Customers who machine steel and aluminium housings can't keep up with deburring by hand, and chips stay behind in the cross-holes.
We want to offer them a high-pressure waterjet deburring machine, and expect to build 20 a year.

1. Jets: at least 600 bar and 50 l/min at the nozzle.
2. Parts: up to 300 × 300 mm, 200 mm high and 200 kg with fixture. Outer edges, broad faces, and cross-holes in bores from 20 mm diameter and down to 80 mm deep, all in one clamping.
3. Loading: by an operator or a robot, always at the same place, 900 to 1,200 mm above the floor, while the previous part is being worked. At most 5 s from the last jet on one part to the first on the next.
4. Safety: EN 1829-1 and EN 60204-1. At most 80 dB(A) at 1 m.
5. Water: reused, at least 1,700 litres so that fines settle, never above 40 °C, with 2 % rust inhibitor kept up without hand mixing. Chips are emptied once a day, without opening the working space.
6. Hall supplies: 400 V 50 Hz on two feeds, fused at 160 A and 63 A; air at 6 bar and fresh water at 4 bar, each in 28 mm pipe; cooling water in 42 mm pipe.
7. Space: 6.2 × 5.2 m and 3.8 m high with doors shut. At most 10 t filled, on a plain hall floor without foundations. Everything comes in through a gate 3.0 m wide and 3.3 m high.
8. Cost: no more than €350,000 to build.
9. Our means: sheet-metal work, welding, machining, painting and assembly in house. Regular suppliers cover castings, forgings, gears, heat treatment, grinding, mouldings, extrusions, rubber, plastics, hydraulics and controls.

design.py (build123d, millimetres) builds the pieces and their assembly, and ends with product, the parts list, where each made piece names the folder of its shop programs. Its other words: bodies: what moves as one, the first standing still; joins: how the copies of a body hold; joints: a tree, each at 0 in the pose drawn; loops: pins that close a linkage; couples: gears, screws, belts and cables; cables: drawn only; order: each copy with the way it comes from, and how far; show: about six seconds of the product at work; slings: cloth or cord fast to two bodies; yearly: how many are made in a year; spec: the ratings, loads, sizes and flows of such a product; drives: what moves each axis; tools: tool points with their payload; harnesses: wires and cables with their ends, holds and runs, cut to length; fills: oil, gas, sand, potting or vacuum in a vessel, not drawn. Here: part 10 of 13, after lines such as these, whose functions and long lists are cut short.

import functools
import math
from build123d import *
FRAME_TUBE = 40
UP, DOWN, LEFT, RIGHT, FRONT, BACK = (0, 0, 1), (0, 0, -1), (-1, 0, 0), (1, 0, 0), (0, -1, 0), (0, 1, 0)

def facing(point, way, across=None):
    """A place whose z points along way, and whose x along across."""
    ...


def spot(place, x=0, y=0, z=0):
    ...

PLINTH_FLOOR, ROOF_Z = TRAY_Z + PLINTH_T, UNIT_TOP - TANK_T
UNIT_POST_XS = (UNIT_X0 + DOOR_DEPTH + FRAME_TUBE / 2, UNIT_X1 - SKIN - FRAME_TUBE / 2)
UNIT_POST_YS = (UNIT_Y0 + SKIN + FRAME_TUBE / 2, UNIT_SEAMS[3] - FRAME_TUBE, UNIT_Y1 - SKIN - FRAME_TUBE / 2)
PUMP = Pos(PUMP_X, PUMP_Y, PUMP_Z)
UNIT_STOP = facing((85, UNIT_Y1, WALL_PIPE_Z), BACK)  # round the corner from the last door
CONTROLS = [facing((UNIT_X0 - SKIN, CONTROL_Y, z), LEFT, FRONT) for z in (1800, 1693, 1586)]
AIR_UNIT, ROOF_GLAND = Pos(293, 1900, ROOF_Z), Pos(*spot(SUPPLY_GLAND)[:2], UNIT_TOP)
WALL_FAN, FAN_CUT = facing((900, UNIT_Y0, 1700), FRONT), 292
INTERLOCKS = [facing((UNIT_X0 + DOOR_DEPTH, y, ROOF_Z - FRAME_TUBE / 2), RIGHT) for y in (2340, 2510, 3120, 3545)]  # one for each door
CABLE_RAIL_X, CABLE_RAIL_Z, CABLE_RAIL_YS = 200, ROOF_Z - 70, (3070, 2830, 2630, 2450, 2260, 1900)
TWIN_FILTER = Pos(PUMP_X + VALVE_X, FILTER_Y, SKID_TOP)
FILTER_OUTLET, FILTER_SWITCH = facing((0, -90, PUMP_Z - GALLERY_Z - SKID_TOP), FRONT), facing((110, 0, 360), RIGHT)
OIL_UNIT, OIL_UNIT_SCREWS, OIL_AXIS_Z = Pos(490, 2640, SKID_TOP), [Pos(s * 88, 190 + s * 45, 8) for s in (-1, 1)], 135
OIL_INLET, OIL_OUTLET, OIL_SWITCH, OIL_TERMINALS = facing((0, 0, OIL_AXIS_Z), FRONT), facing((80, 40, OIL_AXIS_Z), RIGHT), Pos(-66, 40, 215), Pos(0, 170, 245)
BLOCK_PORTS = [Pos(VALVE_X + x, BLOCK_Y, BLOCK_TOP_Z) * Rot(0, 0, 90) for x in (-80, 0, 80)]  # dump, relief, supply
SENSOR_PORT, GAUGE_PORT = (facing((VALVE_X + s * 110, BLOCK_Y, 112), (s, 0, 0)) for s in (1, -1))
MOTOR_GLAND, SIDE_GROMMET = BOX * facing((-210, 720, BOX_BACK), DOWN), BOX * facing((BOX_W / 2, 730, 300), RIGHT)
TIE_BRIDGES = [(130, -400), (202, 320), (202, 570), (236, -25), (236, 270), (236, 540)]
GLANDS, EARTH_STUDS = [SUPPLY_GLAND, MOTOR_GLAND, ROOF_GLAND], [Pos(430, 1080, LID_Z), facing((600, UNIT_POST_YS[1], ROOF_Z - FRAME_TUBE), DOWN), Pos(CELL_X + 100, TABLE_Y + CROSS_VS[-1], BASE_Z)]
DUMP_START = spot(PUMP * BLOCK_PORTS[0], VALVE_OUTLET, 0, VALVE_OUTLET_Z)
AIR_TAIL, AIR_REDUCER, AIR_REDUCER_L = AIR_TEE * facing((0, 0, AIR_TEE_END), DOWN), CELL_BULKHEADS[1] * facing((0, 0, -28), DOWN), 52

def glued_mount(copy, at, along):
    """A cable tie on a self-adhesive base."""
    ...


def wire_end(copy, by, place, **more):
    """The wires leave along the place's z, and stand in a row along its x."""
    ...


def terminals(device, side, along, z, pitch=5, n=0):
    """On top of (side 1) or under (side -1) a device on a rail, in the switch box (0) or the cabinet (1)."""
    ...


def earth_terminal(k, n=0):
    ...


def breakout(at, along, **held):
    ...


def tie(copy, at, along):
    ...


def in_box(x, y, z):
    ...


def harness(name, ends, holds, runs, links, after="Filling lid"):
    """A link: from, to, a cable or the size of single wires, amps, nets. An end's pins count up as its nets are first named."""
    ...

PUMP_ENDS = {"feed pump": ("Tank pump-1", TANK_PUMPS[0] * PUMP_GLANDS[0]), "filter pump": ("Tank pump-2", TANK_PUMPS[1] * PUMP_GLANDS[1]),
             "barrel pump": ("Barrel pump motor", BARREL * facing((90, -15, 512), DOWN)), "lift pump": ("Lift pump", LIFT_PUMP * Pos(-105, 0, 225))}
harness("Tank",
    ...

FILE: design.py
        [*((f"starter {k}", key, "4x1.5 cable", amps, f"PUMP{k}_L1 PUMP{k}_L2 PUMP{k}_L3 PE") for k, (key, amps) in enumerate(zip(PUMP_ENDS, (3, 3, 1.5, 1.8)), 1)),
         ("input", "level", "4x0.34 screened cable", 0.1, "+24V WARMTH 0V LEVEL"), ("earth", "tank", "6 mm2", 0, "PE"), ("starter earth", "starter 1", "2.5 mm2", 0, "PE"),
         ("clean input", "clean level", "4x0.34 screened cable", 0.1, "+24V WARMTH2 0V LEVEL2"), ("float input", "floats", "4x0.34 cable", 0.02, "+24V LOW HIGH FULL"),
         ("relay", "cell relay", "4x0.34 cable", 0.02, "STOP1 STOP1R STOP2 STOP2R"), ("bus", "cell bus", "2x0.34 screened cable", 0.02, "BUS_A BUS_B")])

UNDER_RAIL = {f"rail {k}": tie("Cable rail", (CABLE_RAIL_X, y, CABLE_RAIL_Z - r), FRONT) for k, (y, r) in enumerate(zip(CABLE_RAIL_YS, (13, 11, 10, 9.5, 9.5, 3.5)))}
UNIT_LINES = {  # the end in the box, the end outside, cable, amps, nets
    "lamp": (terminals("Controller", -1, 15, 78), wire_end("Pilot lamp", "lead", CONTROLS[0] * facing((0, 0, -45), DOWN)), "2x0.5 cable", 0.02, "LAMP 0V"),
    "start": (terminals("Controller", -1, 40, 78), wire_end("Start button", "lead", CONTROLS[1] * facing((0, 0, -45), DOWN)), "2x0.5 cable", 0.02, "+24V ON"),
    "key": (terminals("Controller", -1, 65, 78), wire_end("Key switch", "lead", CONTROLS[2] * facing((0, 0, -45), DOWN)), "2x0.5 cable", 0.02, "+24V LOCAL"),
    "pressure": (terminals("Controller", -1, 15, 50), wire_end("Pressure sensor", "M12 4", PUMP * SENSOR_PORT * Pos(0, 0, 78)), "4x0.34 screened cable", 0.05, "+24V BAR 0V LIMIT"),
    "pilots": (terminals("Controller", -1, 40, 50), wire_end("Air unit", "M12 4", AIR_UNIT * facing((0, 198, -82), BACK)), "3x0.34 cable", 0.2, "FILL DUMP 0V"),
    "fan": (terminals("Controller", -1, 65, 50), wire_end("Exhaust fan", "spring", WALL_FAN * facing((-125, 125, -40), DOWN), pitch=5), "2x0.75 cable", 4.4, "FAN2 0V"),
    "feed switch": (terminals("Controller", -1, -10, 50), wire_end("Twin filter", "M12 4", TWIN_FILTER * FILTER_SWITCH, keyed="label"), "3x0.34 cable", 0.02, "+24V FEED 0V"),
    "oil switch": (terminals("Controller", -1, -35, 50), wire_end("Oil unit", "M12 4", OIL_UNIT * OIL_SWITCH, keyed="label"), "4x0.34 cable", 0.02, "+24V OIL 0V HOT"),
    "oil pump": (terminals("Starter group", 1, 36, 40, 4), wire_end("Oil unit", "screw", OIL_UNIT * OIL_TERMINALS, pitch=3), "4x1.5 cable", 1.1, "PUMP5_L1 PUMP5_L2 PUMP5_L3 PE"),
    "stop": (terminals("Safety relay", -1, 11, 78, 4), wire_end("Emergency stop-2", "spring", UNIT_STOP * facing((0, 0, -45), DOWN), pitch=4), "4x0.34 cable", 0.02, "S11 S12 S21 S22"),
    **{f"door {k}": (terminals("Safety relay", -1, along, z, 4), wire_end(f"Interlock-{k}", "M12 4", place * Pos(0, 0, 72), after="Unit far wall-1"), "4x0.34 cable", 0.02,
                     f"{k}S11 {k}S12 {k}S21 {k}S22")
       for k, (place, (along, z)) in enumerate(zip(INTERLOCKS, ((-11, 98), (-11, 58), (11, 98), (11, 58))), 1)}}
FRAME_TIES = {**{f"top {k}": glued_mount("Unit top rail-1", (UNIT_POST_XS[0], y, ROOF_Z - FRAME_TUBE - 5), BACK) for k, y in enumerate((3200, 3430, 3720))},
              **{f"post {k}": glued_mount("Unit post-3", (UNIT_POST_XS[0], UNIT_POST_YS[2] - FRAME_TUBE / 2 - 3.5, z), DOWN) for k, z in enumerate((1900, 1600, 1300))}}
harness("Unit",
        {**{f"{key} line": line[0] for key, line in UNIT_LINES.items()}, **{key: line[1] for key, line in UNIT_LINES.items()},
         "earth": earth_terminal(3), "frame": wire_end("Earth stud-2", "ring M6", EARTH_STUDS[1] * facing((0, 0, 4), LEFT, UP)),
         "dump pilot": wire_end("Air unit", "fitting", AIR_UNIT * facing((0, 125, -100), DOWN)), "dump": wire_end("Dump valve", "fitting", PUMP * BLOCK_PORTS[0] * Pos(0, 0, 220))},
        {"loom": breakout(in_box(282, -190, 26), UP), **{f"plate {k}": tie("Box plate", in_box(*at, 12.5), UP) for k, at in enumerate(TIE_BRIDGES[3:])}, "wall": breakout(spot(SIDE_GROMMET, z=-30), FRONT),
         **UNDER_RAIL, **FRAME_TIES, "pipe": tie("Riser pipe-1", (DUMP_START[0], DUMP_START[1] + 26, 1140), DOWN), "skid": breakout((380, 2560, 860), (0.6, 0.3, -0.74))},
        [*([f"{key} line", in_box(x, y, z), "loom"] for key, x, y, z in (
            ("lamp", 220, -295, 60), ("start", 232, -282, 60), ("key", 245, -268, 58), ("pressure", 220, -295, 35), ("pilots", 232, -282, 35), ("fan", 245, -268, 35), ("feed switch", 210, -305, 35),
            ("oil switch", 200, -315, 35), ("stop", 278, -268, 70), ("door 1", 260, -275, 85), ("door 2", 258, -272, 50), ("door 3", 275, -265, 85), ("door 4", 276, -268, 50))),
         ["oil pump line", "plate 1"], {"via": ["loom", "plate 0", in_box(278, 110, 22), "plate 1", "plate 2", in_box(250, 600, 200), in_box(210, 700, 290), "wall", *list(UNDER_RAIL)[:5]], "cover": "ties"},
         ["rail 4", "rail 5", [330, 1810, 2010], [700, 1850, 1890], "fan"],
         ["earth", in_box(-25, 610, 200), in_box(130, 715, 295), "wall"], ["rail 0", [300, 3000, 2030], "frame"], ["rail 0", [160, 3020, 2030], [170, 3090, 2075], "door 3"],
         ["rail 0", [150, 3010, 2015], [60, 3060, 2030], *FRAME_TIES, [55, 3780, 1180], "stop"], ["top 1", [80, 3480, 2045], [175, 3505, 2065], "door 4"],
         *(["rail 1", [170 - 10 * k, 2760, 1950], [120, 2860, place.position.Z + 40], key] for k, (key, place) in enumerate(zip(UNIT_LINES, CONTROLS))),
         ["rail 2", [178, 2545, 2060], "door 2"], ["rail 3", [175, 2370, 2060], "door 1"], ["rail 4", "pilots"], ["rail 4", [240, 2130, 1940], [285, 2045, 1935], "dump pilot"],
         {"via": ["rail 4", [170, 2350, 1970], [110, 2440, 1800], [95, 2475, 1300], "pipe", [150, 2490, 1010], [290, 2520, 950], "skid"], "cover": "ties"},
         ["pipe", [50, 2450, 1060], [55, 2390, 1075], "dump"], ["skid", [480, 2500, 770], [490, 2390, 745], "pressure"],
         ["skid", [425, 2660, 760], "oil switch"], ["skid", [460, 2680, 820], [490, 2790, 770], "oil pump"], ["skid", [410, 2680, 800], [420, 2830, 775], "feed switch"]],
        [*((f"{key} line", key, *line[2:]) for key, line in UNIT_LINES.items()), ("earth", "frame", "16 mm2", 0, "PE"), ("dump pilot", "dump", "blue PU hose 6x4", 0, "")])
harness("Air hose", {"main": wire_end("Air tee", "fitting", AIR_TAIL), "unit": wire_end("Air unit", "fitting", AIR_UNIT * Pos(0, 0, 18))}, {},
        [["main", [545, 1985, 2530], [415, 1930, 2425], [320, 1905, 2300], "unit"]], [("main", "unit", "yellow PVC hose 24x16", 0, "")])
